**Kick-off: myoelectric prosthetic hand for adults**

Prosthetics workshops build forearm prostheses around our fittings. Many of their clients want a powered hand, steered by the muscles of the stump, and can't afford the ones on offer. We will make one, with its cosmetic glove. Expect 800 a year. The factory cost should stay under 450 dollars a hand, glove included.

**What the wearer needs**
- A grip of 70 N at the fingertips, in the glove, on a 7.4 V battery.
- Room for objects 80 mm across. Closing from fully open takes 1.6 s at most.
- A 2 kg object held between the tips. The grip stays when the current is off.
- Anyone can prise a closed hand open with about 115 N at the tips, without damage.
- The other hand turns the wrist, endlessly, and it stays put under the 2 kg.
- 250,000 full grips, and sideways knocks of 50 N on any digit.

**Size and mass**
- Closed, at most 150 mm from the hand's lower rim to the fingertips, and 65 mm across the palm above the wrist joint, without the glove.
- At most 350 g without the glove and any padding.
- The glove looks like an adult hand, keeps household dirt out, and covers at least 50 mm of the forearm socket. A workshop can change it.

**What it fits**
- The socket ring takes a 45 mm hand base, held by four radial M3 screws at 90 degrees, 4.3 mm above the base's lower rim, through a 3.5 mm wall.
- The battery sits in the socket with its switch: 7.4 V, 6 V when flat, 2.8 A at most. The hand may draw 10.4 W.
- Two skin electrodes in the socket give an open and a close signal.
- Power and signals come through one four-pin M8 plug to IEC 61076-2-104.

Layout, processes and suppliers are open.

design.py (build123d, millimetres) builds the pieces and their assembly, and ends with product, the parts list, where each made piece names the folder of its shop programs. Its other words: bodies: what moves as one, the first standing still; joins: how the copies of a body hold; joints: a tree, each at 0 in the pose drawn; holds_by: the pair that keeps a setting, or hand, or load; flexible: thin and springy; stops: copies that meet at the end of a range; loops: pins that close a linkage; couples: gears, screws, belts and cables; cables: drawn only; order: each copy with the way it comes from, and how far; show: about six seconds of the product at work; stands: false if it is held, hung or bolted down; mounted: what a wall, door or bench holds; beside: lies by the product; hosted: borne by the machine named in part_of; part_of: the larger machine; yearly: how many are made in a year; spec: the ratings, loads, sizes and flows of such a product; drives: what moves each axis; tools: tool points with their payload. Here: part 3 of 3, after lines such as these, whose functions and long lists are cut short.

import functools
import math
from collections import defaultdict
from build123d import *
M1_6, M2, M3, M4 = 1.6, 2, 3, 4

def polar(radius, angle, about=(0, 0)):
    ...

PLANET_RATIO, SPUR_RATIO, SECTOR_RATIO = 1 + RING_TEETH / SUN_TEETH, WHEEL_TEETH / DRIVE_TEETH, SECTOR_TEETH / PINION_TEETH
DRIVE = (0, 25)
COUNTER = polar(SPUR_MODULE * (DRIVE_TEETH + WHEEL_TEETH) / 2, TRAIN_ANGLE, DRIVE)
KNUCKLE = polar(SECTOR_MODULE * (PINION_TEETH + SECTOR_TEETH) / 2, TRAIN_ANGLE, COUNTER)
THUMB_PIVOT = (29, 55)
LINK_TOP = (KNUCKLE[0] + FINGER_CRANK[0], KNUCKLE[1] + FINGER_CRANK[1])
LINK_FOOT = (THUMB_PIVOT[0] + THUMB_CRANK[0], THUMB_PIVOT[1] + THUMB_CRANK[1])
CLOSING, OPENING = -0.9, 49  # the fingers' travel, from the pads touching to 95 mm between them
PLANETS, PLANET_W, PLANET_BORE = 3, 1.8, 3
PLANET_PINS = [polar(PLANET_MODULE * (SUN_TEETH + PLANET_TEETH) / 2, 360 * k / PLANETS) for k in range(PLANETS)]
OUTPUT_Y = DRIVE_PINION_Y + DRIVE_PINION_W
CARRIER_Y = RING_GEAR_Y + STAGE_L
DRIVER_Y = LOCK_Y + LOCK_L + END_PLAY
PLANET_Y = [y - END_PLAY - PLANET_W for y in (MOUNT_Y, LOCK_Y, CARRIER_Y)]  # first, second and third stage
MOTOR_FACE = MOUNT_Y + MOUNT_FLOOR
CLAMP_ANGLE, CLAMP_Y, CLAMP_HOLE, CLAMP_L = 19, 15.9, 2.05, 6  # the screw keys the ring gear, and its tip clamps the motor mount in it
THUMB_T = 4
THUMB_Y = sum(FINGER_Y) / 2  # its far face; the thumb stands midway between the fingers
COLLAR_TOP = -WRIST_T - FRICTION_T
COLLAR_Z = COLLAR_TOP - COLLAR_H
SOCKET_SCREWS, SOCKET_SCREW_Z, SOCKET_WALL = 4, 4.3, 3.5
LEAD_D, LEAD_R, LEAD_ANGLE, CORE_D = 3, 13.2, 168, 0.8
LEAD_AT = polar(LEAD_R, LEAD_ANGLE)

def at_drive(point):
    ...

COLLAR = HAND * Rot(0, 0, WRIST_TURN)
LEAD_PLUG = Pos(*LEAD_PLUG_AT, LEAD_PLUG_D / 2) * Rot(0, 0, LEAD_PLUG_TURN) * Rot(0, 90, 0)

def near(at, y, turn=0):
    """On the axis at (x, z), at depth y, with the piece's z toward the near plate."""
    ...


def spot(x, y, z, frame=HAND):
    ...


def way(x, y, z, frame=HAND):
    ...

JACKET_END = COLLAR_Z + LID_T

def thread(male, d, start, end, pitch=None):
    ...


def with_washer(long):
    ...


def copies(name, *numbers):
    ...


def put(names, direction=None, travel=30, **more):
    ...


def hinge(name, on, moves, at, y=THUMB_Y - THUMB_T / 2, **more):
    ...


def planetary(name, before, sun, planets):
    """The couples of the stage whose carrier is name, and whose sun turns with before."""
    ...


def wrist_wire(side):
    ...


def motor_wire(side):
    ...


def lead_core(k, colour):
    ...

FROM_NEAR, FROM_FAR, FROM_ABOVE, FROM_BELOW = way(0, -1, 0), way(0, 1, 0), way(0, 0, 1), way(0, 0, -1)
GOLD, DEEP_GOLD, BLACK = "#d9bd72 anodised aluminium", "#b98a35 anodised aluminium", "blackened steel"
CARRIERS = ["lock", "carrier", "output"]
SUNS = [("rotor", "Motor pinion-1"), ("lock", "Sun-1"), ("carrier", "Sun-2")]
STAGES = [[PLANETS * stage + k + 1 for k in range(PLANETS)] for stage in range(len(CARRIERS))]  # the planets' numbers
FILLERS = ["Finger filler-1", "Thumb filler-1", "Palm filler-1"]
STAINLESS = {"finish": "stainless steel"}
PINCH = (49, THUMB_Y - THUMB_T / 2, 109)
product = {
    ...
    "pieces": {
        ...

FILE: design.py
        "Cap screw": {"bought": "ISO7045 M2x4", **STAINLESS},
        "Pivot screw": with_washer(6),
        # Tightened to 3 kN, it holds the stop post's base on the far plate
        "Stop screw": {**with_washer(6), "bought": "socket head screw M3 x 6 with captive hardened washer, ISO 10644, 10.9", "material": "steel", "finish": "zinc steel"},
        "Thumb screw": {"bought": "flanged button head screw ISO 7380-2 M4 x 10, 10.9", "material": "steel", "finish": "zinc steel", "threads": [thread(True, M4, (0, 0, 0), (0, 0, -10))]},
        "Tie screw": {"bought": "ISO4762 M3x25", "finish": BLACK},
        "Tie nut": {"bought": "ISO10511 M3", **STAINLESS},
        "Link clip": {"bought": "DIN6799 3.2", **STAINLESS},
    },
    "bodies": {
        "collar": ["Collar-1"],
        "frame": ["Wrist plate-1", "Keyed washer-1", "Wrist spring-1", *copies("Wrist nut", 1, 2), "Slip ring rotor-1", *copies("Spring contact", 1, 2), "Motor socket-1", "Motor plug-1",
                  "Near plate-1", "Far plate-1", *copies("Near foot screw", 1, 2), *copies("Far foot screw", 1, 2), "Cover-1", "Short cover screw-1", *copies("Long cover screw", 1, 2),
                  "Bearing plug-1", "Drive housing-1", *copies("Housing screw", 1, 2, 3), *copies("Dowel", 1, 2), "Guard-1", *copies("Guard screw", 1, 2), "Motor-1", "Motor mount-1",
                  *copies("Motor screw", 1, 2), "Clamp screw-1", "Motor cap-1", *copies("Cap screw", 1, 2), "Ring gear-1", "Lock ring-1", *copies("Shaft bush", 1, 2), "Stop post-1",
                  "Stop screw-1", "Finger axle-1", *copies("Pivot screw", 1, 2), "Thumb pivot-1", "Thumb screw-1", "Thumb nut-1"],
        "rotor": ["Motor shaft-1", "Motor pinion-1"],
        # Driver, spring and follower turn as one but for their lost motion on reversal, 0.3 degrees at the fingers
        "lock": ["Lock driver-1", "Lock spring-1", "Lock follower-1", "Sun-1"],
        "carrier": ["Carrier-1", "Sun-2"],
        "output": ["Output carrier-1", "Drive pinion-1", "Pilot bush-1"],
        **{f"planet {k}": [f"Planet-{k}"] for stage in STAGES for k in stage},
        # The wheel turns with its hub only up to the clutch's slip
        "countershaft": ["Pinion shaft-1", "Clutch hub-1", "Clutch wheel-1", "Clutch disc-1", *copies("Clutch spring", 1, 2, 3), "Clutch nut-1"],
        "fingers": ["Sector hub-1", *copies("Finger", 1, 2), *copies("Finger sleeve", 1, 2), *copies("Finger bush", 1, 2), "Tie screw-1", "Tie nut-1"],
        "link": ["Link-1", "Link pin-1", "Link clip-1"],
        "thumb": ["Thumb-1", "Thumb bush-1", "Thumb sleeve-1"],
    },
    "joins": [
        *([f"Finger bush-{k}", other, "press"] for k in (1, 2) for other in (f"Finger-{k}", "Sector hub-1")),
        ["Thumb bush-1", "Thumb-1", "press"],
        # The sleeves are stretched on, and the digits' bends keep them there
        *([f"{digit} sleeve-{k}", f"{digit}-{k}", "press"] for digit, k in (("Finger", 1), ("Finger", 2), ("Thumb", 1))),
        ["Shaft bush-1", "Near plate-1", "press"],
        ["Shaft bush-2", "Far plate-1", "press"],
        ["Pilot bush-1", "Drive pinion-1", "press"],
        *([name, "Drive housing-1", "press"] for name in copies("Dowel", 1, 2)),
        # Retaining compound: 0.3 MPa on the motor's shaft; the suns' torque goes through their teeth
        ["Motor pinion-1", "Motor shaft-1", "glue"],
        ["Sun-1", "Lock follower-1", "glue"],
        ["Sun-2", "Carrier-1", "glue"],
        ["Slip ring rotor-1", "Wrist plate-1", "press"],
        *([name, "Slip ring rotor-1", "press"] for name in copies("Spring contact", 1, 2)),
        ["Motor socket-1", "Wrist plate-1", "glue"],
        ["Board socket-1", "Control board-1", "solder"],
        # The plugs sit in friction locks and come out by hand
        ["Board plug-1", "Board socket-1", "press"],
        ["Motor plug-1", "Motor socket-1", "press"],
    ],
    "joints": [
        {"name": "wrist", "type": "hinge", "on": "collar", "moves": "frame", "at": spot(0, 0, COLLAR_TOP), "axis": FROM_ABOVE, "holds_by": ["Friction ring-1", "Wrist plate-1"]},
        hinge("fingers", "frame", "fingers", KNUCKLE, range=[CLOSING, OPENING]),
        hinge("thumb", "frame", "thumb", THUMB_PIVOT),
        hinge("link", "fingers", "link", LINK_TOP),
        hinge("countershaft", "frame", "countershaft", COUNTER),
        *(hinge(name, "frame", name, DRIVE, y) for name, y in zip(["rotor", *CARRIERS], (MOTOR_FACE, DRIVER_Y, CARRIER_Y, OUTPUT_Y))),
        *(hinge(f"planet {k}", name, f"planet {k}", at_drive(at), y + PLANET_W / 2) for name, stage, y in zip(CARRIERS, STAGES, PLANET_Y) for k, at in zip(stage, PLANET_PINS)),
    ],
    "loops": [{"between": ["link", "thumb"], "at": spot(LINK_FOOT[0], THUMB_Y - THUMB_T, LINK_FOOT[1]), "axis": FROM_NEAR}],
    "couples": [
        {"follows": "countershaft", "drive": "fingers", "ratio": -SECTOR_RATIO, "between": ["Pinion shaft-1", "Sector hub-1"]},
        {"follows": "output", "drive": "countershaft", "ratio": -SPUR_RATIO, "between": ["Drive pinion-1", "Clutch wheel-1"]},
        *(couple for name, (before, sun), stage in [*zip(CARRIERS, SUNS, STAGES)][::-1] for couple in planetary(name, before, sun, stage)),
    ],
    "stops": [
        {"joint": "fingers", "at": OPENING, "between": ["Sector hub-1", "Stop post-1"]},
        {"joint": "fingers", "at": CLOSING, "between": ["Finger sleeve-1", "Thumb sleeve-1"]},
    ],
    # Rated is what the motor gives for good. The hand grips with the peak, a short pulse at the current limit, and the lock keeps that grip.
    # The brake is the reverse lock, which holds and lets go by itself
    "drives": [{"joint": "fingers", "by": ["Motor-1", "Motor shaft-1"], "rated": 3.3, "peak": 8.6, "speed": 35, "brake": True}],
    "tools": [{"on": "Finger sleeve-1", "at": spot(*PINCH), "payload_kg": 2}],
    # Supply: 7.4 V (6 V at the least), 2.8 A, from the protected battery and its switch in the socket, by the lead's red and black cores, to the board's fuse.
    # Logic: 5 V, 20 mA, from the board's regulator.
    # Electrodes (in the socket): open and close signals by the lead's white and yellow cores, to two inputs of the controller.
    # Motor: 7.4 V from the board's H-bridge (1.6 A stalled), through the slip ring's two spring pins, the motor socket and its plug (2 A each, AWG 26 wires). The lock needs no current, and there is no encoder.
    # The controller reads the shunt, and limits the mean current to 1.4 A closing and 0.75 A opening by PWM at 100 kHz with slow decay (peaks of 1.5 A).
    # It cuts the current 0.3 s after this reaches 0.75 A, and waits 2 s before it squeezes again; its program is left out
    # If it hangs, its watchdog lets the bridge go; if the bridge stays on all the same, the motor stalls, and the resettable fuse trips from 1.5 A.
    # Stop: the socket's switch breaks the supply; the slip clutch lets the hand be forced open.
    "cables": [
        {"d": LEAD_D, "finish": "#3a4046 rubber", "through": [
            ["collar", spot(*LEAD_AT, JACKET_END, COLLAR), FROM_BELOW],
            ["collar", spot(*LEAD_AT, COLLAR_Z - 3, COLLAR), FROM_BELOW],
            ["collar", [-16.5, -25, 13.5], [0.2, -0.8, -0.55]],
            ["collar", [2, -77, 2], [0.4, -0.9, 0]],
            ["collar", spot(0, 0, 0, LEAD_PLUG), way(0, 0, 1, LEAD_PLUG)]]},
        *(lead_core(k, colour) for k, colour in enumerate(("red", "black", "white", "yellow"))),
        *(run(side) for run in (wrist_wire, motor_wire) for side in (-1, 1)),
    ],
    # Gears, lock, clutch and bushes are greased, the friction ring stays dry; the screws and the clutch nut get medium thread locker.
    "order": [
        {"group": "lock", "steps": [put("Lock ring-1"), put("Lock spring-1", FROM_NEAR)]},
        {"group": "follower", "steps": [put("Lock follower-1"), put("Sun-1", FROM_NEAR)]},
        {"group": "carrier", "steps": [put("Carrier-1"), put("Sun-2", FROM_NEAR)]},
        {"group": "pinion", "steps": [put("Drive pinion-1"), put("Pilot bush-1", FROM_NEAR)]},
        {"group": "housing", "steps": [put("Drive housing-1"), put(copies("Dowel", 1, 2), FROM_NEAR)]},
        {"group": "drive", "steps": [
            put(["Motor-1", "Motor shaft-1"]),
            *(put(names, FROM_NEAR) for names in (
                "Motor mount-1", copies("Motor screw", 1, 2), "Motor pinion-1", "Ring gear-1", copies("Planet", *STAGES[0]), "Lock driver-1", "@lock", "@follower",
                copies("Planet", *STAGES[1]), "@carrier", copies("Planet", *STAGES[2]), "Output carrier-1", "@pinion", "@housing")),
            put("Clamp screw-1", way(*polar(1, CLAMP_ANGLE), 0, near(DRIVE, 0)))]},
        {"group": "clutch", "steps": [
            put("Clutch hub-1"),
            *(put(name, FROM_FAR) for name in ("Clutch wheel-1", "Clutch disc-1", *copies("Clutch spring", 1, 2, 3), "Clutch nut-1", "Pinion shaft-1"))]},
        # Each bush goes into its finger first; the tie screw then leads the fingers onto the hub, and clocks them before a bush enters it.
        *({"group": f"finger {k}", "steps": [put(f"Finger-{k}"), put(f"Finger bush-{k}", side), put(f"Finger sleeve-{k}", along=f"Finger-{k}"), *more]}
          for k, side, more in ((1, FROM_NEAR, []), (2, FROM_FAR, [put("Tie screw-1", FROM_FAR)]))),
        {"group": "fingers", "steps": [put("Sector hub-1"), put("Link-1", FROM_NEAR), put("@finger 2", FROM_FAR), put("@finger 1", FROM_NEAR), put("Tie nut-1", FROM_NEAR)]},
        {"group": "thumb", "steps": [put("Thumb-1"), put("Thumb bush-1", FROM_FAR), put("Thumb sleeve-1", along="Thumb-1")]},
        {"group": "near plate", "steps": [put("Near plate-1"), put("Shaft bush-1", FROM_FAR)]},
        {"group": "mechanism", "steps": [
            put("Far plate-1"),
            put(["Shaft bush-2", "Stop post-1", "Finger axle-1", "Thumb pivot-1"], FROM_NEAR),
            put(["Pivot screw-2", "Stop screw-1", "Thumb screw-1"], FROM_FAR),
            put("@drive", FROM_NEAR, 60),
            put("@thumb", FROM_NEAR), put("Thumb nut-1", FROM_NEAR),
            put("@fingers", FROM_NEAR, 40), put("Link pin-1", FROM_NEAR), put("Link clip-1", way(1, 0, 0)),
            put("@clutch", FROM_NEAR, 40), put("@near plate", FROM_NEAR),
            put("Pivot screw-1", FROM_NEAR), put(copies("Housing screw", 1, 2, 3), FROM_FAR),  # the near plate's dowels have clocked the housing by now
            put("Bearing plug-1", FROM_NEAR), put("Cover-1", FROM_NEAR), put(["Short cover screw-1", *copies("Long cover screw", 1, 2)], FROM_NEAR),
            put("Motor cap-1", FROM_FAR), put(copies("Cap screw", 1, 2), FROM_FAR),
            put("Guard-1", way(-1, 0, 0)), put(copies("Guard screw", 1, 2), way(-1, 0, 0))]},
        {"group": "contacts", "steps": [put("Slip ring rotor-1"), put(copies("Spring contact", 1, 2), FROM_BELOW)]},
        {"group": "wrist plate", "steps": [put("Wrist plate-1"), put("@contacts", FROM_BELOW), put("Motor socket-1", FROM_ABOVE)]},
        {"group": "board", "steps": [put("Control board-1"), put("Board socket-1", FROM_ABOVE)]},
        {"group": "lid", "steps": [
            put("Collar lid-1"), put("Strain relief-1", way(*polar(1, LEAD_ANGLE), 0, COLLAR)),
            put("@board", FROM_ABOVE), put(copies("Board screw", 1, 2), FROM_ABOVE), put("Board plug-1", FROM_ABOVE)]},
        put("Collar-1"), put("Friction ring-1", FROM_ABOVE), put("@wrist plate", FROM_ABOVE),
        *(put(name, FROM_BELOW, 20) for name in ("Keyed washer-1", "Wrist spring-1", "Wrist nut-1", "Wrist nut-2", "@lid")),
        put(copies("Lid screw", 1, 2, 3), FROM_BELOW, 20),
        put("@mechanism", FROM_ABOVE),
        put(copies("Near foot screw", 1, 2), FROM_NEAR), put(copies("Far foot screw", 1, 2), FROM_FAR), put("Motor plug-1", FROM_FAR, 10),
        *(put(f"Socket screw-{k + 1}", way(*polar(1, 360 * k / SOCKET_SCREWS), 0, COLLAR), 12) for k in range(SOCKET_SCREWS)),
        put("Lead plug-1", [0, 0, 1]),
        # The fillers lie in the glove until it is fitted; then they go on the hand first, and the glove is rolled over them.
        {"group": "glove", "steps": [put("Glove-1"), *(put(name, along="Glove-1") for name in FILLERS)]},
        put("@glove", [1, 0, 0], 150),
    ],
    "show": [
        {"move": {"fingers": OPENING}, "seconds": 1.5},
        {"move": {"fingers": CLOSING}, "seconds": 1.5},
        {"move": {"wrist": -75}, "seconds": 1},
        {"move": {"fingers": OPENING}, "seconds": 1.5},
        {"move": {"fingers": 0, "wrist": 0}, "seconds": 1.5},
    ],
    "stands": False,
    "mounted": ["Collar-1"],
    "part_of": "forearm prosthesis",
    "beside": ["Glove-1", *FILLERS],
    "spec": {
        "grams": 280,
        "volts": 7.4,
        "watts": 10.4,
        "work": [{"drive": "fingers", "by": "motor", "out": "thumb", "travel": 28, "newtons": 4000, "rated": 8600}],  # a grip of 70 N, at the current limit
        "loads": [
            {"joint": "fingers", "newton_metres": 13.6},  # the clutch slips
            {"on": "Thumb sleeve-1", "newtons": 115, "way": way(1, 0, -0.4), "at": spot(*PINCH)},  # a hand prises the thumb open
            *({"on": f"{digit} sleeve-1", "newtons": 50, "way": FROM_FAR, "at": spot(*PINCH)} for digit in ("Finger", "Thumb")),  # a knock from the side
        ],
    },
}
